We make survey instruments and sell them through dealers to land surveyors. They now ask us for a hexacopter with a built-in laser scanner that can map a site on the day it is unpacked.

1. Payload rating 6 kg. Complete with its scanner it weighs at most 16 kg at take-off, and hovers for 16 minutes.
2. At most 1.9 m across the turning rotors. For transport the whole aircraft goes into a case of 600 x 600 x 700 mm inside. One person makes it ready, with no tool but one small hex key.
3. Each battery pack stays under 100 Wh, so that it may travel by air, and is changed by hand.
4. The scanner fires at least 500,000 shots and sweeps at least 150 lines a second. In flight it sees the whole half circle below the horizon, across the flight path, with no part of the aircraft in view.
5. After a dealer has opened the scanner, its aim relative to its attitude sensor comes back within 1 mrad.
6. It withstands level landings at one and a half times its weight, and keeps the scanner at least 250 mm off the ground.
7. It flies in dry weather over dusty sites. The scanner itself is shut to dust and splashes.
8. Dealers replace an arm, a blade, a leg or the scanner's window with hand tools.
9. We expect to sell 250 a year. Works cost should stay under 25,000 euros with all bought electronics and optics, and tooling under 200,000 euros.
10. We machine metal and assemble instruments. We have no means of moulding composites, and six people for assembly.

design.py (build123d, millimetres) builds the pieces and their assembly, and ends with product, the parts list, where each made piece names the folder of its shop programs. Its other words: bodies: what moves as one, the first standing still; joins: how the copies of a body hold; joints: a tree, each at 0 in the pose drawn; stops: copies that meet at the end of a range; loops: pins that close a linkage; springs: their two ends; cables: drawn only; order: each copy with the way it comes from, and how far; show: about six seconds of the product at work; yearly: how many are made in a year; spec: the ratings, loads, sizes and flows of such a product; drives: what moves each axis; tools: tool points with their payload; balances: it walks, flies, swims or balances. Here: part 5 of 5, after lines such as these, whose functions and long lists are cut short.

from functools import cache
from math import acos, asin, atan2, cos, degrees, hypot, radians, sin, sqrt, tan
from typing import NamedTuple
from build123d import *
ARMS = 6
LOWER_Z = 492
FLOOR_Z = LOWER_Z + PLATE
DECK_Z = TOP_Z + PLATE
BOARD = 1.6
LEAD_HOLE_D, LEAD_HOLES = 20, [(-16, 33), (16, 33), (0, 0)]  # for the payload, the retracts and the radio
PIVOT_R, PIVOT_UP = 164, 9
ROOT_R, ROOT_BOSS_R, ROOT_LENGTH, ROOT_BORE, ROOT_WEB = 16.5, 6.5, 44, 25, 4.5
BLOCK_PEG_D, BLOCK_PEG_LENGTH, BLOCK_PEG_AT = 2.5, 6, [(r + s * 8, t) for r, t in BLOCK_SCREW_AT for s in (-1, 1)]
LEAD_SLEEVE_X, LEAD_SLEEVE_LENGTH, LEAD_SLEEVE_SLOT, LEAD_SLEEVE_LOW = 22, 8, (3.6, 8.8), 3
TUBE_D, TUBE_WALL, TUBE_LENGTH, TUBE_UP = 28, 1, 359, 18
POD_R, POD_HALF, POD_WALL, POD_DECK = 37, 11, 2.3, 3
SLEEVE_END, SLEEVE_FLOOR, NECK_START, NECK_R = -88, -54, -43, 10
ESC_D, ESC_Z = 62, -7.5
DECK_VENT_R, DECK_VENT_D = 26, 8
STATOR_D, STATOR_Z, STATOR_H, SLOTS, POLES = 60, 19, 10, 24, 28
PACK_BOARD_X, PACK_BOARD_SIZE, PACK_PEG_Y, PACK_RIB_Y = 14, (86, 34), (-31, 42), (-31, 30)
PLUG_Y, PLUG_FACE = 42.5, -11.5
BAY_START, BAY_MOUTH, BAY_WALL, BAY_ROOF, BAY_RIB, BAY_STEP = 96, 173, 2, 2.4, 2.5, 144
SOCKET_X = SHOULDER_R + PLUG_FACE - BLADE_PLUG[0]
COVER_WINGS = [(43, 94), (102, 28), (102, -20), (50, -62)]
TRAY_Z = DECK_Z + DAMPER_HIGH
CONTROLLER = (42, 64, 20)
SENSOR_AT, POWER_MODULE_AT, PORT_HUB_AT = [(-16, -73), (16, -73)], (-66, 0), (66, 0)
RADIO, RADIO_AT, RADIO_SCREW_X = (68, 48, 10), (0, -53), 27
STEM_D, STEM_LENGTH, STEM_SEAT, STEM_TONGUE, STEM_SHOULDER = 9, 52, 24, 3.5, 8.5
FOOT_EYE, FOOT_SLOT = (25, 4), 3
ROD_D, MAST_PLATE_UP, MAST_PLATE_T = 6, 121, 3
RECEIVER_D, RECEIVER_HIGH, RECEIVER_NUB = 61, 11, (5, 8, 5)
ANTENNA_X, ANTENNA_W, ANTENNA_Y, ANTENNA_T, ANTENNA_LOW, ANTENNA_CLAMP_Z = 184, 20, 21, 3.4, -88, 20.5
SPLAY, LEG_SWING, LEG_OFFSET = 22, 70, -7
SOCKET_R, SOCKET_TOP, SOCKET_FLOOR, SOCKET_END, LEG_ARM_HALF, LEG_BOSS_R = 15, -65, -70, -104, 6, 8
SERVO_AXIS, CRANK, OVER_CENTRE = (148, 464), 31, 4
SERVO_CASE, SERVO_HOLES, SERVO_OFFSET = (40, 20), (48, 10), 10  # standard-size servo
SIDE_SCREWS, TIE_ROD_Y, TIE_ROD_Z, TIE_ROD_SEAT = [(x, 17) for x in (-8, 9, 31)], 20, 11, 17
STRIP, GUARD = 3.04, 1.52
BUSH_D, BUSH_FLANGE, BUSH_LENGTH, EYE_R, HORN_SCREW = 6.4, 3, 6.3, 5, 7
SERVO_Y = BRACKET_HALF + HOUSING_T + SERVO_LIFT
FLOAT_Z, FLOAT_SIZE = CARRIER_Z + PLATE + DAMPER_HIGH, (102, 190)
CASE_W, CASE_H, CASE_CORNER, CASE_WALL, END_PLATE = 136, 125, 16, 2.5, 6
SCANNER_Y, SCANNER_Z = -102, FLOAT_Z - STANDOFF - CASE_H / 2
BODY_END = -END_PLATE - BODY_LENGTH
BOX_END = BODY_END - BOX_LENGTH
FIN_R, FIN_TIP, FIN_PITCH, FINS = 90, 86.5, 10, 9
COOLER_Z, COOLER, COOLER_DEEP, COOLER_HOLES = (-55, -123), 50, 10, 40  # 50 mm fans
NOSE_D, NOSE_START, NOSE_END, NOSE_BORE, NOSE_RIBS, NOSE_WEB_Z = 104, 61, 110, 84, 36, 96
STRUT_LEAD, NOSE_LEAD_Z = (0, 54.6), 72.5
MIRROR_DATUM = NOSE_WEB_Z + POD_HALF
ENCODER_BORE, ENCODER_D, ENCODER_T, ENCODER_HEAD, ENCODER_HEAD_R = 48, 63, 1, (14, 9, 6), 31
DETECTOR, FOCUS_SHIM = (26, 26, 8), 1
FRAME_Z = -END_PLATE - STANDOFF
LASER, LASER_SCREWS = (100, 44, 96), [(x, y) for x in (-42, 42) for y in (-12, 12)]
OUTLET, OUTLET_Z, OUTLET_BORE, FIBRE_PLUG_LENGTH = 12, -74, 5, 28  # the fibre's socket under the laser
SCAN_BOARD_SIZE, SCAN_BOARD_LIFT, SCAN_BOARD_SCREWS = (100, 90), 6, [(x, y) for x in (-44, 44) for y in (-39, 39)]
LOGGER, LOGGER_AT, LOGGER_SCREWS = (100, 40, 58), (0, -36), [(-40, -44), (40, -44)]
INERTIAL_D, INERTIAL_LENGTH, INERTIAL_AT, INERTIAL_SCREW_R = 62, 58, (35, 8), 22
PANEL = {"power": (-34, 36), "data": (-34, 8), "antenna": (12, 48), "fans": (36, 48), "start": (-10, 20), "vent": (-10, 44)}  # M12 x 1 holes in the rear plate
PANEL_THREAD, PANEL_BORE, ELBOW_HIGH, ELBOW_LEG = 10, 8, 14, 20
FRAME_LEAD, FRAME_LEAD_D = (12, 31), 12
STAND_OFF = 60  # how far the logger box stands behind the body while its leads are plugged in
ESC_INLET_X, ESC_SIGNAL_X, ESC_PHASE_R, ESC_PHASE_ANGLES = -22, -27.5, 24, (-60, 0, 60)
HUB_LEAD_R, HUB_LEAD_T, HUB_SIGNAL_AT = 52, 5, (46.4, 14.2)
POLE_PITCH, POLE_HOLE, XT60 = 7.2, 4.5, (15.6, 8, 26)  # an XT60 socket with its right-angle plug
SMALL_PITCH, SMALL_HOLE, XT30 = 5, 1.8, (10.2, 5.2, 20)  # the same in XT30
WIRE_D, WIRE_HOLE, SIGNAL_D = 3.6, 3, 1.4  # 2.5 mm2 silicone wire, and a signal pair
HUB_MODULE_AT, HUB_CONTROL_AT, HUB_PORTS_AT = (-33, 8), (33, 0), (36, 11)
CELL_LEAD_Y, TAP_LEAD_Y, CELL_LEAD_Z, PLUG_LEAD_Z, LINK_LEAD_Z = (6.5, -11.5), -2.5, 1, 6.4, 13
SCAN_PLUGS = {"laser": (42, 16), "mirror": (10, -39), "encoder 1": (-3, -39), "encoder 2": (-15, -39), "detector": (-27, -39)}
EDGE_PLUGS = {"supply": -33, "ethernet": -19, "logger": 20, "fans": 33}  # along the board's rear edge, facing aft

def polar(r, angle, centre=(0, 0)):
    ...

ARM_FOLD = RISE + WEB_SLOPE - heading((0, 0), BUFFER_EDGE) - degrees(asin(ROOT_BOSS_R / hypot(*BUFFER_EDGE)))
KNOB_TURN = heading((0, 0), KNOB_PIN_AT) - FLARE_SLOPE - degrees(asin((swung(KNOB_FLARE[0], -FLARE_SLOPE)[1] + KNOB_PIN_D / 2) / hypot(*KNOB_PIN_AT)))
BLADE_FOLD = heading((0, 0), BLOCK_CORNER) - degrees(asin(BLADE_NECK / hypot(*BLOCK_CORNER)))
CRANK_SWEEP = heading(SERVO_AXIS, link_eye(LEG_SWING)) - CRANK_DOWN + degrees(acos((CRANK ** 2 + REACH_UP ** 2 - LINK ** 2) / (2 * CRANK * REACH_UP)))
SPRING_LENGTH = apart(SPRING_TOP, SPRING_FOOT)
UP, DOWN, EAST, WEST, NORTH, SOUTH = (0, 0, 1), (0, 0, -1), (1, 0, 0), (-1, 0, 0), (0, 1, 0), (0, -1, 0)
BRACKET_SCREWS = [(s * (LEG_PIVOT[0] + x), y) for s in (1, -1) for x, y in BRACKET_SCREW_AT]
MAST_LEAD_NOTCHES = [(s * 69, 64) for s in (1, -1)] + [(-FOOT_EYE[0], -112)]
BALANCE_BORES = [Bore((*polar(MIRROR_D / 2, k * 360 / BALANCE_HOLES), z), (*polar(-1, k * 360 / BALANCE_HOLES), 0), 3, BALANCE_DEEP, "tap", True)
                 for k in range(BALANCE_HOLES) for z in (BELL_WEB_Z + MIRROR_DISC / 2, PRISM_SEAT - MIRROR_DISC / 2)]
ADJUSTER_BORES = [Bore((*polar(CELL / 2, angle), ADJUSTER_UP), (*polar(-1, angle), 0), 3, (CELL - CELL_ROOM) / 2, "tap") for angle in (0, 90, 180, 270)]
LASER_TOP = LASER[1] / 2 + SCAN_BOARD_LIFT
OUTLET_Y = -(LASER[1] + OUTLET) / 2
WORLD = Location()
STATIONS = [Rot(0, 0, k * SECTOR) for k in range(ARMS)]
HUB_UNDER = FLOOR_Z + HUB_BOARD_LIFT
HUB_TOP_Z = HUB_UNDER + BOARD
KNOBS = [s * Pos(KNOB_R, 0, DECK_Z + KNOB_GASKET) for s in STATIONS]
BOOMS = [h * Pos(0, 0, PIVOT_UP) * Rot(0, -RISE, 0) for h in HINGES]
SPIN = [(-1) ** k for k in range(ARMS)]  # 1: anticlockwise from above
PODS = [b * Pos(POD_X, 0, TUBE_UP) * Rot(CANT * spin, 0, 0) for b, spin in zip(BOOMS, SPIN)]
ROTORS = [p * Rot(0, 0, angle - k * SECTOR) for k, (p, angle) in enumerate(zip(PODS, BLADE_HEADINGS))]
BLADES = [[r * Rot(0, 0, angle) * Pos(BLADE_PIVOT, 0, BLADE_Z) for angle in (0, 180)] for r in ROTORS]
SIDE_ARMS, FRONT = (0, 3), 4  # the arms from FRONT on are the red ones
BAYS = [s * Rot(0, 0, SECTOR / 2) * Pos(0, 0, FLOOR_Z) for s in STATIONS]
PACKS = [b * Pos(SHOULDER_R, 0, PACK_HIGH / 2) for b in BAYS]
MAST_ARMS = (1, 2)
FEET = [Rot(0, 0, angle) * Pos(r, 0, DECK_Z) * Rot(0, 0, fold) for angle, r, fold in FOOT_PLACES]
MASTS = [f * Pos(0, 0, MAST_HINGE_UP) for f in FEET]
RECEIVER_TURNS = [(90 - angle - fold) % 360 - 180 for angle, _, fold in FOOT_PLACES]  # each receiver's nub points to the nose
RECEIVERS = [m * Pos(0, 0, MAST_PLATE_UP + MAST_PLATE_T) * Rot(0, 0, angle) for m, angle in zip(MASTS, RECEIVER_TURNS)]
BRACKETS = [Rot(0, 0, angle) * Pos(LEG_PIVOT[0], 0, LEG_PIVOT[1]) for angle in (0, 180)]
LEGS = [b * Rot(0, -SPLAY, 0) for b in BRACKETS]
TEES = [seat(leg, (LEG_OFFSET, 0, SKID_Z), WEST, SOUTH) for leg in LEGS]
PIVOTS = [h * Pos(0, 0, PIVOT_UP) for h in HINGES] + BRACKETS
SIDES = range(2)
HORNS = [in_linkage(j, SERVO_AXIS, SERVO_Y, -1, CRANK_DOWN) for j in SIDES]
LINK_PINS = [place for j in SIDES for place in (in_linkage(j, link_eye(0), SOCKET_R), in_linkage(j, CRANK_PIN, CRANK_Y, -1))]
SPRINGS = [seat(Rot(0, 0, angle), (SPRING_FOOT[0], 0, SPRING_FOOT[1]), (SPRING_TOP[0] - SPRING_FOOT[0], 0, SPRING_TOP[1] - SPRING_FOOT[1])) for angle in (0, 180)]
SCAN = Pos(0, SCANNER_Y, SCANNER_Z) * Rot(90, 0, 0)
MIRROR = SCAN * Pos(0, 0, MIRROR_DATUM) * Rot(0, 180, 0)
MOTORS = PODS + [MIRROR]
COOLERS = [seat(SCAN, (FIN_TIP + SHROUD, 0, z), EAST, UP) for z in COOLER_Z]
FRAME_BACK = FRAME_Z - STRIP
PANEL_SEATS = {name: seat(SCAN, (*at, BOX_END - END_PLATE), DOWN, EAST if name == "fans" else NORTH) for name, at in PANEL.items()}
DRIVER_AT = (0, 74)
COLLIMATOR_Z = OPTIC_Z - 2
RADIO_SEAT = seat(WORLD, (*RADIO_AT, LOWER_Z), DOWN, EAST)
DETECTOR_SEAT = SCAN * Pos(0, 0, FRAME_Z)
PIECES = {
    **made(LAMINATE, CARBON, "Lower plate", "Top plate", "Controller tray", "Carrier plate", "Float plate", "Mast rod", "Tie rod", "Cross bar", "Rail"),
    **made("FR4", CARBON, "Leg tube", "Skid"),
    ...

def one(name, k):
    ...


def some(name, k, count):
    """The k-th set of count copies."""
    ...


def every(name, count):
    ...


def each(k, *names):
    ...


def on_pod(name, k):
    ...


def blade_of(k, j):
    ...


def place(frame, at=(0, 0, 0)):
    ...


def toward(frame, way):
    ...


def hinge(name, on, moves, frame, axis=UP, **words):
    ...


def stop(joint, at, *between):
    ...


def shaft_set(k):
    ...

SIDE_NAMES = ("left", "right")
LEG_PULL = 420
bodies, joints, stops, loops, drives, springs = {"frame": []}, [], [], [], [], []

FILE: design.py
for k in range(ARMS):
    arm, rotor, lock = f"arm {k + 1}", f"rotor {k + 1}", f"lock {k + 1}"
    after = {lock: KNOB_TURN}
    bodies[lock] = each(k, "Lock knob")
    bodies[arm] = (each(k, "Arm root", "Arm tube", "Lead sleeve", "Lead jacket", "Edge trim", "Pod lock screw", "Lamp lens", "Speed controller", "Heat pad", "Motor base", "Motor stator") + [on_pod("Motor pod", k), on_pod("Pod cap", k)]
                   + some("Root screw", k, 4) + some("Pod clamp screw", k, 2) + some("Pod clamp nut", k, 2) + some("Pod cap screw", k, 3) + some("Motor screw", k, 4) + some("Motor washer", k, 4)
                   + some("Bearing outer ring", k, 2))
    bodies[rotor] = (shaft_set(k) + each(k, "Magnet ring", "Motor bell", "Rotor fan", "Hub base", "Hub plate")
                     + [name for piece in ("Hub screw", "Blade screw", "Blade sleeve", "Blade washer", "Wave spring") for name in some(piece, k, 2)])
    if k in SIDE_ARMS:
        side = SIDE_ARMS.index(k)
        bodies[arm] += each(side, "Antenna clip", "Antenna screw", "Antenna nut", "Antenna")
        after[f"{SIDE_NAMES[side]} leg release"] = LEG_PULL  # the leg's spring is taken off too before this arm is folded
    joints += [hinge(lock, "frame", lock, KNOBS[k], range=[0, KNOB_TURN], holds_by=each(k, "Knob gasket", "Lock knob")),
               hinge(arm, "frame", arm, BOOMS[k], NORTH, range=[0, ARM_FOLD], after=after, lifted=True, holds_by=each(k, "Lock knob", "Arm root")),
               hinge(rotor, arm, rotor, ROTORS[k])]
    stops += [stop(lock, angle, *each(k, "Lock knob", "Knob stop pin")) for angle in (0, KNOB_TURN)]
    stops += [stop(arm, 0, *each(k, "Arm root", "Hinge block")), stop(arm, ARM_FOLD, one("Arm root", k), one("Arm buffer", 2 * k))]
    drives.append({"joint": rotor, "by": each(k, "Motor stator", "Magnet ring"), "rated": 0.8, "peak": 1.5, "speed": 30000})
    for j in range(2):
        blade = f"blade {k + 1}{'ab'[j]}"
        bodies[blade] = [blade_of(k, j)]
        joints.append(hinge(blade, rotor, blade, BLADES[k][j], range=[-BLADE_FOLD, BLADE_FOLD], holds_by=[one("Wave spring", 2 * k + j), blade_of(k, j)]))
        stops += [stop(blade, angle, blade_of(k, j), one("Hub base", k)) for angle in (-BLADE_FOLD, BLADE_FOLD)]

for k, frame in enumerate(MASTS):
    mast = f"mast {k + 1}"
    bodies[mast] = each(k, "Mast stem", "Mast rod", "Mast plate", "GNSS receiver")
    joints.append(hinge(mast, "frame", mast, frame, NORTH, range=[0, 90], holds_by=each(k, "Thumb screw", "Mast stem")))
    stops += [stop(mast, angle, *each(k, "Mast stem", "Mast foot")) for angle in (0, 90)]

for j, side in enumerate(SIDE_NAMES):
    socket, leg, crank, link = (f"{side} {name}" for name in ("socket", "leg", "crank", "link"))
    bodies[socket] = each(j, "Leg socket", "Leg key pin", "Leg clamp screw") + each(2 * j, "Link bush", "Link screw")
    bodies[leg] = each(j, "Leg tube", "Spring collar", "Collar screw", "Leg ferrule", "Skid tee", "Tee screw", "Tee lever", "Skid") + some("Skid bumper", j, 2)
    bodies[crank] = each(j, "Servo horn", "Crank") + some("Horn screw", j, 2) + each(2 * j + 1, "Link bush", "Link screw")
    bodies[link] = each(j, "Link")
    outward = toward(BRACKETS[j], SOUTH)
    joints += [{**hinge(f"{side} retract", "frame", crank, HORNS[j], range=[0, CRANK_SWEEP], lifted=True), "axis": outward},
               {**hinge(link, crank, link, LINK_PINS[2 * j + 1]), "axis": outward},
               hinge(leg, "frame", socket, BRACKETS[j], SOUTH),
               {"name": f"{leg} release", "type": "slide", "on": socket, "moves": leg, "at": place(LEGS[j], (LEG_OFFSET, 0, SOCKET_FLOOR)), "axis": toward(LEGS[j], DOWN),
                "range": [0, LEG_PULL], "comes_out": True, "lifted": True, "holds_by": each(j, "Leg socket", "Leg tube")}]
    stops += [stop(f"{side} retract", 0, *each(j, "Crank", "Crank stop pin")), stop(f"{leg} release", 0, *each(j, "Leg tube", "Leg socket"))]
    loops.append({"between": [link, socket], "at": place(LINK_PINS[2 * j], (0, 0, BUSH_FLANGE + STRIP / 2)), "axis": outward})
    drives.append({"joint": f"{side} retract", "by": each(j, "Servo case", "Servo horn"), "rated": 2, "peak": 3, "speed": 40})
    # The spring works between 227 and 271 mm (11 to 20 N). It is unhooked before the leg is pulled out and doesn't stretch with it
    springs.append({"copy": one("Leg spring", j), "from": [leg, place(SPRINGS[j])], "to": ["frame", place(SPRINGS[j], (0, 0, SPRING_LENGTH))]})

bodies["mirror"] = shaft_set(ARMS) + ["Mirror hub-1", "Mirror magnet ring-1", "Encoder ring-1"] + every("Mirror prism", 2) + every("Corrector", 2) + every("Balance screw", len(BALANCE_BORES))
joints.append(hinge("scan mirror", "frame", "mirror", MIRROR))
drives.append({"joint": "scan mirror", "by": ["Mirror stator-1", "Mirror magnet ring-1"], "rated": 0.012, "peak": 0.02, "speed": 72000})
for k, frame in enumerate(COOLERS):
    cooler = f"cooler {k + 1}"
    bodies[cooler] = each(k, "Cooler impeller")
    joints.append(hinge(cooler, "frame", cooler, frame))
    drives.append({"joint": cooler, "by": each(k, "Cooler frame", "Cooler impeller"), "rated": 0.001, "peak": 0.002, "speed": 30000})
bodies["radio fan"] = ["Radio impeller-1"]
joints.append(hinge("radio fan", "frame", "radio fan", RADIO_SEAT))
drives.append({"joint": "radio fan", "by": ["Radio-1", "Radio impeller-1"], "rated": 0.0003, "peak": 0.0006, "speed": 48000})

# ---------------------------------------------------------------- joins

# All machine screws without a lock nut go in with thread locker, but for the masts' thumb screws, the legs' clamp screws and the tees' levers.
# The scanner's case joints close metal on metal, with an anaerobic sealant in their pores; its through holes and its leads' sleeves are shut with liquid sealant. Neither is drawn
joins = [*[[nut, "Lower plate-1", "press"] for nut in every("Lower press nut", 3)], *[[nut, "Top plate-1", "press"] for nut in every("Upper press nut", 8)],
         *[[name, plate, "snap"] for name in every("Tray damper", 4) for plate in ("Top plate-1", "Controller tray-1")],
         *[[name, plate, "snap"] for name in every("Damper", 8) for plate in ("Carrier plate-1", "Float plate-1")],
         *[[*each(k, "Arm buffer", "Arm stop"), "glue"] for k in range(2 * ARMS)],
         *[[name, "Distribution board-1", "solder"] for name in every("Lead plug", 2 * ARMS) + ["Payload plug-1"]],
         ["Flight controller-1", "Controller tray-1", "glue"], ["Retract driver-1", "Lower plate-1", "glue"],
         *[[name, "Top plate-1", "glue"] for name in every("Attitude sensor", 2) + ["Power module-1", "Port hub-1", "Status lamp-1"]],
         *[[one("Rail hanger", k), one("Rail", k // 2), "clamp"] for k in range(4)], *[[one("Rail clamp", k), one("Rail", k // 2), "clamp"] for k in range(4)],
         *[[one("Rail hanger", k), one("Cross bar", k % 2), "glue"] for k in range(4)],
         *[[rod, bracket, "glue"] for rod in every("Tie rod", 2) for bracket in every("Retract bracket", 2)],
         *[[f"{a}-1", f"{b}-1", "glue"] for a, b in (
             ("Receiver lens", "Window flange"), ("Collimator", "Receiver lens"), ("Focus shim", "Optical frame"), ("Detector", "Focus shim"),
             ("Encoder ring", "Mirror hub"), ("Mirror magnet ring", "Mirror hub"), ("Mirror prism", "Mirror hub"), ("Laser pad", "Laser"), ("Board pad", "Laser"))],
         *[[head, "Scanner nose-1", "glue"] for head in every("Encoder head", 2)],
         *[[f"{name} plug-1", f"{name} socket-1", "press"] for name in ("Power", "Antenna", "Fan")],
         ["Fibre plug-1", "Laser-1", "press"], [*every("Mirror prism", 2), "glue"], *[[*each(k, "Corrector", "Mirror prism"), "glue"] for k in range(2)],
         *[[pin, f"{holder}-1", "press"] for holder, pins in (
             ("Scanner body", every("Case dowel", 4)), ("Rear plate", some("Case dowel", 2, 2) + every("Inertial unit dowel", 2)), ("Front plate", ["Flange dowel-1"]),
             ("Window flange", every("Flange dowel", 3)[1:]), ("Scanner nose", ["Nose dowel-1"])) for pin in pins],
         *[[name, "Lower plate-1", "snap"] for name in every("Plate grommet", len(LEAD_HOLES))], ["Frame grommet-1", "Optical frame-1", "snap"],
         ["Long sleeve-1", "Window flange-1", "press"], ["Short sleeve-1", "Scanner nose-1", "press"], ["Short sleeve-2", "Rear plate-1", "press"],
         ["Mirror stator-1", one("Motor base", ARMS), "glue"], ["Mirror hub-1", one("Motor shaft", ARMS), "press"],
         *[[ring, one("Motor base", k), "press"] for k in range(ARMS + 1) for ring in some("Bearing outer ring", k, 2)]]
for k in range(ARMS):
    joins += [[*each(k, a, b), how] for a, b, how in (
        ("Knob stop pin", "Hinge block", "press"), ("Arm tube", "Arm root", "glue"), ("Lead sleeve", "Arm tube", "press"), ("Lead jacket", "Lead sleeve", "glue"), ("Edge trim", "Arm root", "glue"),
        ("Motor stator", "Motor base", "glue"), ("Magnet ring", "Motor bell", "glue"),
        ("Motor shaft", "Motor bell", "press"), ("Rotor fan", "Motor bell", "glue"), ("Pack upper shell", "Pack lower shell", "weld"),
        ("Pack cap", "Pack lower shell", "weld"), ("Pack cap", "Pack upper shell", "weld"), ("Pack button", "Pack cap", "glue"), ("Light guide", "Pack cap", "glue"), ("Pack cap", "Bay", "snap"))]
    joins += [[on_pod("Motor pod", k), one("Arm tube", k), "clamp"], [one("Lamp lens", k), on_pod("Motor pod", k), "glue"], [one("Heat pad", k), one("Speed controller", k), "glue"]]
    joins += [[peg, one("Hinge block", k), "press"] for peg in some("Hinge peg", k, len(BLOCK_PEG_AT))]
    joins += [[pad, one("Cell stack", k), "glue"] for pad in some("Cell pad", k, 2)] + [[one("Cell pad", 2 * k), one("Pack lower shell", k), "glue"]]

for k in range(len(MASTS)):
    joins += [[*each(k, a, b), "glue"] for a, b in (("Mast rod", "Mast stem"), ("Mast plate", "Mast rod"), ("GNSS receiver", "Mast plate"))]
for j in SIDES:
    joins += [[*each(j, a, b), how] for a, b, how in (
        ("Crank bush", "Crank housing", "press"), ("Crank stop pin", "Crank housing", "press"), ("Leg key pin", "Leg socket", "press"),
        ("Spring collar", "Leg tube", "clamp"), ("Leg ferrule", "Leg tube", "glue"), ("Skid tee", "Leg ferrule", "clamp"), ("Skid", "Skid tee", "glue"), ("Antenna", "Antenna clip", "glue"))]
    joins += [[bumper, one("Skid", j), "press"] for bumper in some("Skid bumper", j, 2)] + [[one("Antenna clip", j), one("Arm tube", SIDE_ARMS[j]), "clamp"]]


# ---------------------------------------------------------------- order of assembly

def put(names, frame=WORLD, way=None, travel=30):
    names = [names] if isinstance(names, str) else names
    return {"put": names, "from": toward(frame, way), "travel": travel} if way else {"put": names}


def group(name, *steps):
    return {"group": name, "steps": list(steps)}


def bearing(k):
    return each(k, "Bearing outer ring", "Bearing inner ring")


def motor_steps(k, stator, rotor, *rings):
    m = MOTORS[k]
    return [group(f"motor rotor {k + 1}", put(rotor), put(one("Motor shaft", k), m, DOWN, 60), *[put(ring, m, DOWN, 50) for ring in (one("Preload washer", k), *rings)]),
            group(f"motor {k + 1}", put(one("Motor base", k)), put(bearing(2 * k), m, DOWN), put(bearing(2 * k + 1), m, UP), put(stator, m, UP),
                  put(f"@motor rotor {k + 1}", m, UP, 60), put(one("Shaft shim", k), m, DOWN), put(one("Shaft clip", k), m, WEST, 40))]


def pivot_steps(k):
    return [put(one("Pivot pin", k), PIVOTS[k], NORTH, 80), put(one("Pivot screw", 2 * k), PIVOTS[k], NORTH), put(one("Pivot screw", 2 * k + 1), PIVOTS[k], SOUTH)]


def arm_steps(k):
    """The speed controller goes in last: the arm's leads are drawn through tube and pod first, and are joined to it outside the cup."""
    p, b, antenna = PODS[k], BOOMS[k], []
    if k in SIDE_ARMS:
        j = SIDE_ARMS.index(k)
        antenna = [put(one("Antenna clip", j), b, EAST, 240), put(one("Antenna", j), b, NORTH), put(one("Antenna screw", j), b, NORTH), put(one("Antenna nut", j), b, SOUTH)]
    return [*motor_steps(k, *each(k, "Motor stator", "Motor bell", "Magnet ring")),
            group(f"pod {k + 1}", put(on_pod("Motor pod", k)), put(f"@motor {k + 1}", p, UP), put(some("Motor washer", k, 4), p, DOWN, 40), put(some("Motor screw", k, 4), p, DOWN, 40),
                  put(one("Lamp lens", k), p, DOWN)),
            group(f"tube {k + 1}", put(one("Arm tube", k)), put(one("Lead sleeve", k), b, WEST, 45), put(one("Lead jacket", k), b, EAST, 340)),
            group(f"arm {k + 1}", put(one("Arm root", k)), put(one("Edge trim", k), b, WEST), put(f"@tube {k + 1}", b, EAST, 60), put(some("Root screw", 2 * k, 2), b, NORTH), put(some("Root screw", 2 * k + 1, 2), b, SOUTH),
                  *antenna, put(f"@pod {k + 1}", b, EAST, 50), put(one("Pod lock screw", k), p, UP), put(some("Pod clamp screw", k, 2), p, NORTH), put(some("Pod clamp nut", k, 2), p, SOUTH),
                  put(one("Speed controller", k), p, DOWN), put(one("Heat pad", k), p, DOWN), put(on_pod("Pod cap", k), p, DOWN), put(some("Pod cap screw", k, 3), p, DOWN),
                  put(one("Hinge block", k), STATIONS[k], WEST, 50), *pivot_steps(k), above([one("Knob stop pin", k), *some("Hinge peg", k, len(BLOCK_PEG_AT))])),
            above(f"@arm {k + 1}", 100), below(some("Arm stop", k, 2), 15), below(some("Lower hinge screw", k, 4), 22), put(some("Arm buffer", k, 2), STATIONS[k], EAST, 15)]


def bay_steps(k):
    return [group(f"bay {k + 1}", put(one("Bay", k)), put(one("Bay socket", k), way=DOWN, travel=60), put(one("Socket screw", k), way=UP)), put(f"@bay {k + 1}", way=UP, travel=60)]


def pack_steps(k):
    p = PACKS[k]
    return [group(f"pack head {k + 1}", put(one("Pack cap", k)), put(each(k, "Pack button", "Light guide"), p, WEST, 45)),
            group(f"pack {k + 1}", put(one("Pack lower shell", k)), above(one("Cell pad", 2 * k)), above(each(k, "Cell stack", "Pack plug"), 50), above(one("Cell pad", 2 * k + 1)),
                  above(one("Pack upper shell", k)), put(one("Pack board", k), p, EAST), put(f"@pack head {k + 1}", p, EAST, 40)),
            put(f"@pack {k + 1}", p, EAST, 150)]


def propeller_steps(k):
    r = ROTORS[k]
    return [group(f"propeller {k + 1}", put(one("Hub base", k)), put(some("Blade sleeve", k, 2), r, UP), put(some("Blade washer", k, 2), r, UP), put([blade_of(k, 0), blade_of(k, 1)], r, UP),
                  put(some("Wave spring", k, 2), r, UP), put(one("Hub plate", k), r, UP), put(some("Blade screw", k, 2), r, UP)),
            put(one("Rotor fan", k), r, UP), put(f"@propeller {k + 1}", r, UP), put(some("Hub screw", k, 2), r, UP)]


def mast_steps(k):
    return [group(f"mast {k + 1}", put(one("Mast stem", k)), *[above(name, 40) for name in each(k, "Mast rod", "Mast plate", "GNSS receiver")]), above(f"@mast {k + 1}")]


def thumb_step(k):
    return put(one("Thumb screw", k), MASTS[k], SOUTH, 12)


def retract_steps(j):
    """Built aside: socket, linkage and servo on their bracket."""
    return [group(f"servo {j + 1}", put(one("Crank housing", j)), aft(each(j, "Crank bush", "Crank stop pin")), fore(one("Crank", j)), aft(some("Servo spacer", j, 4)),
                  aft(each(j, "Servo case", "Servo horn")), aft(some("Servo screw", j, 4), 55), fore(some("Horn screw", j, 2)),
                  fore(one("Link bush", 2 * j + 1)), fore(one("Link", j)), fore(one("Link screw", 2 * j + 1))),
            group(f"retract {j + 1}", put(one("Retract bracket", j)), below(one("Leg socket", j), 40), *pivot_steps(ARMS + j), aft(one("Leg key pin", j), 40), put(one("Leg clamp screw", j), LEGS[j], SOUTH),
                  aft(one("Link bush", 2 * j)), aft(f"@servo {j + 1}", 40), aft(one("Link screw", 2 * j)), aft(some("Housing screw", j, 3)), fore(one("Guard plate", j)), fore(some("Guard screw", j, 3)))]


def leg_steps(j):
    leg, tee = LEGS[j], TEES[j]
    return [group(f"skid {j + 1}", put(one("Skid tee", j)), put(one("Skid", j), tee, EAST, 320), put(one("Skid bumper", 2 * j), tee, EAST), put(one("Skid bumper", 2 * j + 1), tee, WEST)),
            group(f"leg {j + 1}", put(one("Leg tube", j)), put(one("Spring collar", j), leg, UP, 220), put(one("Collar screw", j), leg, SOUTH), put(one("Leg ferrule", j), leg, DOWN, 50),
                  put(f"@skid {j + 1}", leg, DOWN, 50), put(one("Tee screw", j), tee, DOWN, 40), put(one("Tee lever", j), tee, UP)),
            put(f"@leg {j + 1}", leg, DOWN, 50), put(one("Leg spring", j), way=SOUTH, travel=40)]


def fore(names, travel=30):
    return put(names, way=SOUTH, travel=travel)


def aft(names, travel=30):
    return put(names, way=NORTH, travel=travel)


def above(names, travel=30):
    return put(names, way=UP, travel=travel)


def below(names, travel=30):
    return put(names, way=DOWN, travel=travel)


def set_screws(name, frame, bores):
    return [put(one(name, k), frame, tuple(-Vector(b.along)), 20) for k, b in enumerate(bores)]


SCANNER_STEPS = [
    *motor_steps(ARMS, "Mirror stator-1", "Mirror hub-1", "Mirror magnet ring-1", "Encoder ring-1"),
    group("mirror cube", put("Mirror prism-1"), aft("Mirror prism-2", 50), above("Corrector-1"), below("Corrector-2")),
    # The finished spindle is run on a balancing machine in its own bearings, and trimmed in both planes to G2.5 (0.5 g mm, 0.8 N at 200 turns a second). Its screws are then locked.
    group("spindle", put(f"@motor {ARMS + 1}"), aft("@mirror cube"), *set_screws("Balance screw", MIRROR, BALANCE_BORES)),
    group("nose cap", put("Nose cap-1"), aft("Cap seal-1")),
    group("nose", put("Scanner nose-1"), aft(every("Encoder head", 2), 60), aft("@spindle", 60), fore(some("Motor screw", ARMS, 4), 40), fore("@nose cap"), aft(every("Nose cap screw", 3), 100),
          above("Short sleeve-1"), aft("Window seal-2", 60), aft("Window-1", 70), above("Nose dowel-1"), above("Nose strut-1"), above(every("Strut screw", 4))),
    group("flange", put("Window flange-1"), fore(every("Flange dowel", 3)[1:]), fore("Window seal-1"), aft("Receiver lens-1"), aft("Collimator-1", 40)),
    group("source", put("Optical frame-1"), fore("Frame grommet-1"), fore("Detector cell-1"), fore(every("Cell screw", 2)), fore("Focus shim-1"), fore("Detector-1"),
          aft("Laser-1"), fore(every("Laser screw", 4)), above("Board pad-1")),
    # The collimator's pigtail passes under the frame and is plugged in last. With the laser running, the detector is then screwed onto a test echo, and glue is wicked under it.
    group("optics", put("Front plate-1"), fore("Flange dowel-1"), fore("@flange"), aft("Long sleeve-1"), aft(every("Optics standoff", 4)), fore("@nose"), aft(every("Strut tie screw", 4), 60),
          aft("@source"), aft(every("Optics screw", 4), 120), above("Scanner board-1"), above(every("Scanner board screw", 4)),
          {"put": ["Fibre plug-1"], "path": [[0, -10, 0], [0, 0, -40]]}, *set_screws("Adjuster screw", DETECTOR_SEAT, ADJUSTER_BORES)),
    group("rear", put("Rear plate-1"), fore(some("Case dowel", 2, 2)), aft(every("Inertial unit dowel", 2)), fore("Short sleeve-2"), aft("Inertial unit-1"), fore(every("Inertial unit screw", 3)),
          fore("Logger-1"), aft(every("Logger screw", 2)), aft(each(0, "Power socket", "Data socket", "Antenna socket", "Fan socket", "Start button", "Breather"), 70), fore("Logger box-1", 80)),
    # The rear comes wired, with its box on. Its four leads are plugged into the board's rear edge, 15 inside the body's mouth, while it still stands off.
    group("payload", put("Scanner body-1"), fore(some("Case dowel", 0, 2)), aft(some("Case dowel", 1, 2)), fore("@optics", 170), fore(every("Front plate screw", 4), 140),
          {"put": ["Laser pad-1"], "in_place": "poured"}, aft("@rear", STAND_OFF), aft(every("Rear plate screw", 4), 120),
          put("Fan shroud-1", way=EAST), *[put(each(k, "Cooler frame", "Cooler impeller"), way=EAST) for k in range(2)], put(every("Cooler screw", 8), way=EAST), aft("Fan plug-1", 70),
          above(every("Load standoff", 4)), above("@damped plates", 60), above(every("Load screw", 4)))]

order = [
    group("distribution", put("Distribution board-1"), above(every("Lead plug", 2 * ARMS)), below("Payload plug-1")),
    put("Lower plate-1"), below(every("Lower press nut", 3)), below(every("Plate grommet", len(LEAD_HOLES))), below("Retract driver-1"),
    below(["Radio-1", "Radio impeller-1"]), above(every("Radio screw", 2)), above(every("Board spacer", 3)), above("@distribution"), above(every("Distribution screw", 3)),
    above(every("Plate post", 12)), below(every("Lower post screw", 12)),
    *[step for end in range(2) for step in (group(f"hangers {end + 1}", put(one("Cross bar", end)), put(one("Rail hanger", end), way=WEST), put(one("Rail hanger", end + 2), way=EAST)), below(f"@hangers {end + 1}"))],
    above(every("Hanger screw", 4), 60),
    *retract_steps(0), *retract_steps(1),
    group("retracts", put("@retract 1"), put(every("Tie rod", 2), way=WEST), put("@retract 2", way=WEST)), below("@retracts", 100),
    above(every("Backing plate", 2), 60), above(every("Bracket screw", len(BRACKET_SCREWS)), 60),
    *[step for k in range(ARMS) for step in bay_steps(k)],
    *[step for k in range(ARMS) for step in arm_steps(k)],
    group("deck", put("Top plate-1"), below(every("Upper press nut", 8)), above(every("Tray damper", 4)), above("Controller tray-1"), above("Flight controller-1"),
          above(every("Attitude sensor", 2) + ["Power module-1", "Port hub-1", "Status lamp-1"], 50)),
    above("@deck", 120), above(every("Upper hinge screw", 12) + every("Upper post screw", 8) + every("Bay screw", 12)),
    above(every("Knob post", ARMS)), above(every("Knob gasket", ARMS)), above(every("Lock knob", ARMS)), above(every("Knob screw", ARMS)),
    above(every("Mast foot", 3), 60), above(every("Front foot screw", 2) + every("Rear foot screw", 4), 60),
    *[step for k in range(len(MASTS)) for step in mast_steps(k)], thumb_step(1), thumb_step(2),
    {"put": ["Cover-1"], "path": [[0, 0, 50], [250, 0, 0]]}, above(every("Cover screw", ARMS), 60), thumb_step(0),  # after the receivers' leads are plugged in
    group("damped plates", put("Carrier plate-1"), below(every("Rail clamp", 4)), above(every("Carrier screw", 4)), above(every("Damper", 8)), above("Float plate-1")),
    *SCANNER_STEPS,
    below("@payload", 220), fore(every("Rail", 2), 300),
    put(some("Rail screw", 0, 2) + some("Rail screw", 2, 2), way=WEST, travel=20), put(some("Rail screw", 1, 2) + some("Rail screw", 3, 2), way=EAST, travel=20),
    aft(["Power plug-1", "Antenna plug-1"], 70), *leg_steps(0), *leg_steps(1),
    *[step for k in range(ARMS) for step in propeller_steps(k) + pack_steps(k)]]


# ---------------------------------------------------------------- cables

BEND = 3.15  # radius over diameter
SHEATH, RED_WIRE = "black rubber", "#b01820 rubber"


def route(frame, *corners, body="frame"):
    return [(body, Vector(place(frame, p))) for p in corners]


def cable(d, corners, finish=SHEATH, radius=0):
    """Straight runs from corner to corner, with a bend at each."""
    points = [p for _, p in corners]
    ways = [(b - a).normalized() for a, b in zip(points, points[1:])]
    through = [(corners[0][0], points[0], ways[0])]
    for (body, corner), before, after in zip(corners[1:], ways, ways[1:]):
        back = max(1, (radius or BEND * d) * tan(radians(before.get_angle(after) / 2)))
        through += [(body, corner - before * back, before), (body, corner + after * back, after)]
    through.append((corners[-1][0], points[-1], ways[-1]))
    return {"d": d, "finish": finish, "through": [[body, [round(v, 2) for v in p], [round(v, 4) for v in way]] for body, p, way in through]}


ESC_TOP = ESC_Z + BOARD
LEAD_Z, COAX_Z = FLOOR_Z + 26, LOWER_Z - 7
DECK_LEAD_Z, TRAY_LEAD_Z, BELLY_Z = DECK_Z + 6, TRAY_Z + 10, LOWER_Z - 18
SCAN_LEAD_Y = LASER_TOP + BOARD
WIRE_UP, SIGNAL_UP = 2.6, -5.6  # in a lead, plus lies over minus and the signal pair under both
ABREAST = {WIRE_UP: -2.6, SIGNAL_UP: 0, -WIRE_UP: 2.6}  # at an arm's hinge they lie side by side
FIBRE_BEND = 12
POLE_COLOURS = ((1, RED_WIRE), (-1, SHEATH))
PLUG_OUT = HUB_LEAD_R + XT60[0] / 2


def from_hub(k, side, up):
    """A lead's start at the distribution board: a wire leaves its plug sideways, the signal pair rises from a small plug beside it."""
    if up != SIGNAL_UP:
        return route(STATIONS[k], (PLUG_OUT, side * HUB_LEAD_T, LEAD_Z + up))
    r, t = HUB_SIGNAL_AT
    return route(STATIONS[k], (r, side * t, HUB_TOP_Z), (r, side * t, LEAD_Z + up), (PLUG_OUT + 3, side * t, LEAD_Z + up))


def arm_cables(k):
    """The deep wave in front of the hinge pays out as the arm folds. Each phase lead crosses to a further pad, so that it is long enough to be joined outside the cup."""
    arm, pod = f"arm {k + 1}", PODS[k]

    def feed(up, in_neck, end):
        y = ABREAST[up]
        wave = [(68 - up / 2, 2.4, 26 + up), (77 - up / 2, 2.4, 36.5 + up), (88, y + 2, 38.5 + up / 2), (113, y + 2, 41.5), (101, y + 2, 7.5), (136.5, y + 2, 7.5), (137.5, y + 2, 35)]
        return (from_hub(k, 1, up) + route(STATIONS[k], *[(r, t, FLOOR_Z + z) for r, t, z in wave])
                + route(BOOMS[k], *[(x, y, TUBE_UP - LEAD_SLEEVE_LOW) for x in (4, LEAD_SLEEVE_X + 20)], body=arm) + route(pod, (SLEEVE_FLOOR, *in_neck), (-POD_R, *in_neck), end, body=arm))

    vents = ESC_PHASE_ANGLES[-1:] + ESC_PHASE_ANGLES[:-1]
    return [*[cable(WIRE_D, feed(s * WIRE_UP, (-s * WIRE_UP, 0), (ESC_INLET_X, -s * POLE_PITCH / 2, ESC_TOP + WIRE_D / 2)), colour) for s, colour in POLE_COLOURS],
            cable(SIGNAL_D, feed(SIGNAL_UP, (0, -3.2), (ESC_SIGNAL_X, 0, ESC_TOP + SIGNAL_D / 2))),
            *[cable(3, route(pod, *[(*polar(DECK_VENT_R, vent), z) for z in (STATOR_Z - 2.2, -2)], (*polar(ESC_PHASE_R, pad), ESC_TOP + 1.5), body=arm)) for vent, pad in zip(vents, ESC_PHASE_ANGLES)]]


def pack_cables(k):
    def bay_lead(up):
        return (route(BAYS[k], *[(x, PLUG_Y + 2.5, LEAD_Z - FLOOR_Z + up) for x in (SOCKET_X - 6.5, BAY_STEP - 5)])
                + route(STATIONS[(k + 1) % ARMS], (124, -4.8, LEAD_Z + up), (96, -4.8, LEAD_Z + up), (74, -2.2, LEAD_Z + up)) + from_hub((k + 1) % ARMS, -1, up)[::-1])

    return [*[cable(WIRE_D, bay_lead(s * WIRE_UP), colour) for s, colour in POLE_COLOURS], cable(SIGNAL_D, bay_lead(SIGNAL_UP)),
            cable(SIGNAL_D, route(PACKS[k], (1, PLUG_Y + 4, 8), (1, PLUG_Y + 4, LINK_LEAD_Z), (PACK_BOARD_X, PLUG_Y, LINK_LEAD_Z))),
            cable(1.5, route(PACKS[k], *[(x, TAP_LEAD_Y, CELL_LEAD_Z) for x in (-3, PACK_BOARD_X)])),
            *[cable(WIRE_D, route(PACKS[k], *[(x, y, CELL_LEAD_Z) for x in (-3, PACK_BOARD_X)]), colour) for y, (_, colour) in zip(CELL_LEAD_Y, POLE_COLOURS)],
            *[cable(WIRE_D, route(PACKS[k], (2, PLUG_Y, s * PLUG_LEAD_Z), (PACK_BOARD_X, PLUG_Y, s * PLUG_LEAD_Z)), colour) for s, colour in POLE_COLOURS]]


def down_mast(k, across, to_angle):
    """From under the receiver's nub in to the rod, and round it to the given side of the stem."""
    mast, outlet, start, close = f"mast {k + 1}", RECEIVER_D / 2 + 3, RECEIVER_TURNS[k] + 8 * across, 7
    turns = [(start, MAST_PLATE_UP - 30), ((start + to_angle) / 2, STEM_LENGTH + 20), (to_angle, STEM_LENGTH), (to_angle, 12)]
    return (route(RECEIVERS[k], (outlet, across, 0), (outlet, across, -14), body=mast)
            + route(MASTS[k], *[(*polar(close, angle), z) for angle, z in turns], body=mast))


def mast_cable(k):
    out, (eye, low), side = (1, 1, -1)[k], FOOT_EYE, (0, 1, -1)[k]
    down = down_mast(k, 1.8, 0)
    through = route(FEET[k], (eye - 4, 16 * out, 22), (eye, 16 * out, low), (eye, -12 * out, low))
    if not side:
        return cable(2.4, down + through[:-1] + route(WORLD, (-eye, SENSOR_AT[0][1] - 16, DECK_Z + low)))
    x, y = MAST_LEAD_NOTCHES[0]
    return cable(2.4, down + through + route(WORLD, (side * (x - 4), y - 8, DECK_Z + low), (side * 50, 24, TRAY_LEAD_Z), (side * CONTROLLER[0] / 2, 24, TRAY_LEAD_Z)))


def from_elbow(name, *beyond):
    """A plug's lead, up to the points so far beyond the plug's leg."""
    return route(PANEL_SEATS[name], *[(ELBOW_LEG + x, 0, ELBOW_HIGH) for x in (0, *beyond)])


def survey_cable():
    """The left mast's antenna also feeds the scanner's logger; the coaxial lead goes down between an arm's hinge and a bay."""
    edge = (159, 34)
    over_deck = route(STATIONS[MAST_ARMS[0]], (116, 12, DECK_Z + 22), (118, 26, DECK_Z + 7), (132, 33, DECK_Z + 7), (*edge, DECK_Z + 7), (*edge, BELLY_Z - 6))
    return cable(2.8, down_mast(1, -1.8, -180) + over_deck + from_elbow("antenna", 16)[::-1])


def antenna_cable(j):
    """From the radio's end along the belly, in front of the retract, and out under the arm; it slackens as the arm folds."""
    k, s = SIDE_ARMS[j], (1, -1)[j]
    along = route(WORLD, *[(s * x, y, COAX_Z) for x, y in ((RADIO[0] / 2, RADIO_AT[1] - 12), (60, RADIO_AT[1] - 12), (110, -42), (PIVOT_R + 6, -40))])
    tip = (ANTENNA_X, ANTENNA_Y + ANTENNA_T / 2 + 1)
    under = route(BOOMS[k], (ROOT_LENGTH + 4, -s * 14, -8), (ROOT_LENGTH + 30, 0, 2.9), (ANTENNA_X - 44, 0, 2.9), (ANTENNA_X - 20, tip[1], -2), (*tip, -6), (*tip, TUBE_UP + ANTENNA_LOW + 57), body=f"arm {k + 1}")
    return cable(1.8, along + under)


def deck_cables():
    half_x, half_y, z = CONTROLLER[0] / 2, CONTROLLER[1] / 2, TRAY_LEAD_Z
    return [cable(4, route(WORLD, (*HUB_MODULE_AT, HUB_TOP_Z), (*HUB_MODULE_AT, DECK_LEAD_Z), (POWER_MODULE_AT[0] + 11, HUB_MODULE_AT[1], DECK_LEAD_Z))),
            cable(3.5, route(WORLD, (*HUB_CONTROL_AT, HUB_TOP_Z), (*HUB_CONTROL_AT, z), (half_x, HUB_CONTROL_AT[1], z))),
            cable(2.5, route(WORLD, (*HUB_PORTS_AT, HUB_TOP_Z), (*HUB_PORTS_AT, DECK_LEAD_Z), (PORT_HUB_AT[0] - 12, HUB_PORTS_AT[1], DECK_LEAD_Z))),
            *[cable(2.5, route(WORLD, (x, -10, DECK_Z + high), (x, -10, z), (s * half_x, -10, z))) for x, high, s in ((POWER_MODULE_AT[0], 12, -1), (PORT_HUB_AT[0], 13, 1))],
            *[cable(2.2, route(WORLD, (x, y + 8, DECK_Z + 14), (x, y + 8, z), (x, -half_y, z))) for x, y in SENSOR_AT],
            cable(2.2, route(WORLD, (0, half_y, z), (0, 54, z), (0, 62, DECK_Z + 2.5), (0, COVER_WINGS[0][1] - 12.5, DECK_Z + 2.5)))]


def belly_cables():
    (payload, retract, radio), servo_end = LEAD_HOLES, SERVO_AXIS[0] - SERVO_OFFSET - SERVO_CASE[0] / 2
    outlet, under_rod, beside, inlet = HUB_UNDER - XT30[2] + 3, BELLY_Z - 1.5, -RADIO[0] / 2 - 12, (RADIO_AT[1] + 8, LOWER_Z - RADIO[2] / 2)
    return [cable(3, route(WORLD, (*radio, HUB_UNDER), (*radio, under_rod), (beside, radio[1], under_rod), (beside, -TIE_ROD_Y - 10, under_rod), (beside, *inlet), (-RADIO[0] / 2, *inlet))),
            cable(3, route(WORLD, (*retract, HUB_UNDER), (*retract, BELLY_Z), (6, DRIVER_AT[1] - 6, BELLY_Z), (6, DRIVER_AT[1] - 6, LOWER_Z - 8))),
            *[cable(2.5, route(WORLD, (s * 15, 80, LOWER_Z - 4), (s * 56, 80, LOWER_Z - 4), (s * 96, SERVO_Y + 22, SERVO_AXIS[1]), (s * servo_end, SERVO_Y + 22, SERVO_AXIS[1]))) for s in (1, -1)],
            cable(5, route(WORLD, *[(payload[0], payload[1] + y, outlet) for y in (XT30[1] / 2, 13)], (PANEL["power"][0], 68, BELLY_Z))
                  + from_elbow("power", BELLY_Z - SCANNER_Z - PANEL["power"][1] - ELBOW_LEG)[::-1])]


def scan_plug(name, up=0):
    x, y = SCAN_PLUGS[name]
    return x, SCAN_LEAD_Y + up, FRAME_BACK - LASER[2] / 2 - y


def scanner_cables():
    def onto(name, *corners, up=10):
        return route(SCAN, *corners, scan_plug(name, up), scan_plug(name))

    def strut(x):
        return [(x, 39, NOSE_LEAD_Z + 1), (x, STRUT_LEAD[1], NOSE_LEAD_Z + 1), (x, STRUT_LEAD[1], -20)]

    def behind(name, *depths):
        return [(*PANEL[name], BOX_END - END_PLATE + PANEL_THREAD + z) for z in (0, *depths)]

    def to_edge(name, *corners):
        """Into a socket on the board's rear edge, by a service loop."""
        edge = FRAME_BACK - (LASER[2] + SCAN_BOARD_SIZE[1]) / 2
        return route(SCAN, *corners, (EDGE_PLUGS[name], SCAN_LEAD_Y + 2.5, edge))

    def from_panel(socket, name, x):
        near, far = BOX_END + 18, BODY_END - 10
        return to_edge(name, *behind(socket, 14), (x, -12, near), (x, -12, far), (EDGE_PLUGS[name], SCAN_LEAD_Y + 2.5, far))

    def from_logger(name):
        x, outlet, far = EDGE_PLUGS[name], BOX_END + LOGGER[2] - 6, BOX_END + 12
        return to_edge(name, (x, logger_top, outlet), (x, 0, outlet), (x, 0, far), (x, SCAN_LEAD_Y + 2.5, far))

    def pigtail():
        """Down out of the echo's way, under the frame, and once round the laser's underside, where its spare length is taped."""
        turn_z, under, flat, plug = COLLIMATOR_Z - FIBRE_BEND - 1, -46, -LASER[1] / 2 - 0.6, FRAME_BACK + OUTLET_Z + FIBRE_PLUG_LENGTH
        front, back = FRAME_BACK - 16, FRAME_BACK - LASER[2] + 4
        return route(SCAN, (0, 0, COLLIMATOR_Z), (0, 0, turn_z), (0, under, turn_z), (18, under, FRAME_BACK - 10), (24, flat, plug), (24, flat, back), (-30, flat, back),
                     (-30, flat, front), (0, OUTLET_Y, front), (0, OUTLET_Y, plug))

    low, wall, logger_top, head = NOSE_WEB_Z - 3.5, 58, LOGGER_AT[1] + LOGGER[1] / 2, ENCODER_HEAD_R + ENCODER_HEAD[1] / 2
    coil, laser_z, detector_z = MIRROR_DATUM - STATOR_Z + 2, scan_plug("laser")[2], FRAME_Z + FOCUS_SHIM + DETECTOR[2]
    fan, fan_z = (FIN_TIP + 7, FIN_PITCH / 2), [z + s * COOLER / 2 for z in COOLER_Z for s in (1, -1)]
    to_logger = [(d, behind(name, 16)) for d, name in ((3, "data"), (2.8, "antenna"), (2, "start"))]
    return [cable(1.2, onto("mirror", (*polar(17.6, 60), coil), (*polar(22, 60), coil), (*polar(28, 60), low), (*polar(38, 60), low), (*polar(38, 60), low - 9), *strut(1.3), up=16)),
            cable(1.2, onto("encoder 1", (0, head, low), (0, 39.8, low), *strut(0), up=16)),
            cable(1.2, onto("encoder 2", (-ENCODER_HEAD[0] / 2, -ENCODER_HEAD_R - 2, low), *[(*polar(40, a), low) for a in range(240, 119, -30)], (*polar(39, 105), low - 9), *strut(-1.3), up=16)),
            cable(1.6, onto("detector", (10, 9, detector_z), (10, 9, detector_z + 6), (FRAME_LEAD[0], FRAME_LEAD[1] + 2, detector_z + 6), (FRAME_LEAD[0], FRAME_LEAD[1] + 2, FRAME_BACK - 3),
                            (4, SCAN_LEAD_Y + 22, FRAME_BACK - 16), up=22)),
            cable(0.9, pigtail(), "#d8b820 rubber", FIBRE_BEND),
            cable(2.4, onto("laser", (LASER[0] / 2, 10, laser_z), (wall, 10, laser_z), (wall, SCAN_LEAD_Y + 10, laser_z))),
            cable(1.4, route(SCAN, (*fan, fan_z[1]), (*fan, fan_z[2]))),
            cable(2.4, route(SCAN, (*fan, fan_z[3]), (*fan, BODY_END - 12), (CASE_W / 2 + 4, 20, BODY_END - 36), (CASE_W / 2 + 4, PANEL["fans"][1], BOX_END + 10)) + from_elbow("fans", 16)[::-1]),
            cable(1.6, from_panel("fans", "fans", 56)), cable(3.5, from_panel("power", "supply", -58)), cable(2.4, from_logger("logger")), cable(3, from_logger("ethernet")),
            *[cable(d, route(SCAN, *way, (way[-1][0], logger_top, way[-1][2]))) for d, way in to_logger],
            cable(3, route(SCAN, (*INERTIAL_AT, BOX_END - END_PLATE), (*INERTIAL_AT, BOX_END + 30), (INERTIAL_AT[0], logger_top, BOX_END + 30)))]


# Rails
#   22.2 V, 15 A a pack in hover, 41 A for seconds: six cells -> pack board (cut-off transistors, 50 A fuses, button, gauge) -> 60 A plug and bay socket -> bay lead -> distribution board.
#   44.4 V, 45 A in hover, 122 A for seconds: three pairs of packs, each pair in series, joined on the distribution board.
#   Each pack first fills the bus's 2.7 mF through 11 ohm (2.3 A at most), and only then shuts its cut-off transistors. Out of its bay it stays off.
#   3.3 V, 20 mA: from a converter on the distribution board, for the packs' link.
#   18 V, 4 A and 9 V, 2 A: from the power module, which is fed with 44.4 V; 18 V returns to the distribution board for radio and retracts.
#   12 V, 5 A (laser, logger, fans: 3.9 A), a second 12 V, 5 A (mirror motor: 2.5 A at peak), 5 V, 3.3 V and 1.2 V: from the scanner board's converters,
#   fed with 44.4 V, 2 A through the fused payload lead, which has a plug at each end.
# Drivers and inputs
#   Rotor motors (20 A at their peak torque): a speed controller in each pod (25 A, 40 A peak, which its shunt limits), reached by the arm lead (two wires and a signal pair); three phase leads.
#   Retract servos with their potentiometers: retract driver (6 V, 3 A each), reached by its lead from the distribution board; a three-core lead each.
#   Mirror motor, both encoder heads, detector, laser: scanner board, a lead each. Both fans: scanner board, by one lead and a socket in the rear plate.
#   Logger: supply, second pulse and Ethernet (22 Mbit/s of ranges) from the scanner board; inertial unit, start button, data socket and antenna socket, a lead each.
#   Radio with its fan: 18 V and data by a lead from the distribution board; the data go on through the port hub.
#   Rear GNSS receivers, attitude sensors, status lamp, port hub: flight controller, a lead each. Front GNSS receiver: on the CAN bus, behind the right attitude sensor.
#   Antennas: radio, a coaxial lead each. The left GNSS receiver's antenna outlet: the logger's antenna socket, by a coaxial lead.
#   Stop: the button of any pack opens the cut-off transistors of all six, over the link: three cores in each bay lead, which meet each pack at two optocouplers.
# The flight controller reads the packs' state on the same line.
cables = [*[c for k in range(ARMS) for c in arm_cables(k) + pack_cables(k)], *map(mast_cable, range(len(MASTS))), survey_cable(), *map(antenna_cable, SIDES),
          *deck_cables(), *belly_cables(), *scanner_cables()]

# ---------------------------------------------------------------- the product


def running(turns, **others):
    """Rotors, mirror and fans after so many turns."""
    return {**{f"rotor {k + 1}": 360 * turns * SPIN[k] for k in range(ARMS)}, "scan mirror": 540 * turns, "cooler 1": 360 * turns, "cooler 2": 360 * turns, "radio fan": 360 * turns,
            **{f"{side} retract": others.get("legs", 0) for side in SIDE_NAMES}}


product = {
    "name": "Hexacopter with lidar scanner",
    "yearly": 250,
    "pieces": PIECES,
    "bodies": bodies,
    "joins": joins,
    "joints": joints,
    "stops": stops,
    "loops": loops,
    "springs": springs,
    "drives": drives,
    "tools": [{"on": "Float plate-1", "at": [0, 0, FLOAT_Z], "payload_kg": 6}],
    "balances": True,
    "cables": cables,
    "order": order,
    "show": [{"move": running(1), "seconds": 1, "steady": True}, {"move": running(4, legs=CRANK_SWEEP), "seconds": 2, "steady": True},
             {"move": running(6, legs=CRANK_SWEEP), "seconds": 1.3, "steady": True}, {"move": running(9), "seconds": 2, "steady": True}],
    "spec": {"grams": 9600 + 4900, "volts": 44.4, "watts": 2000, "run_hours": 0.27},
}
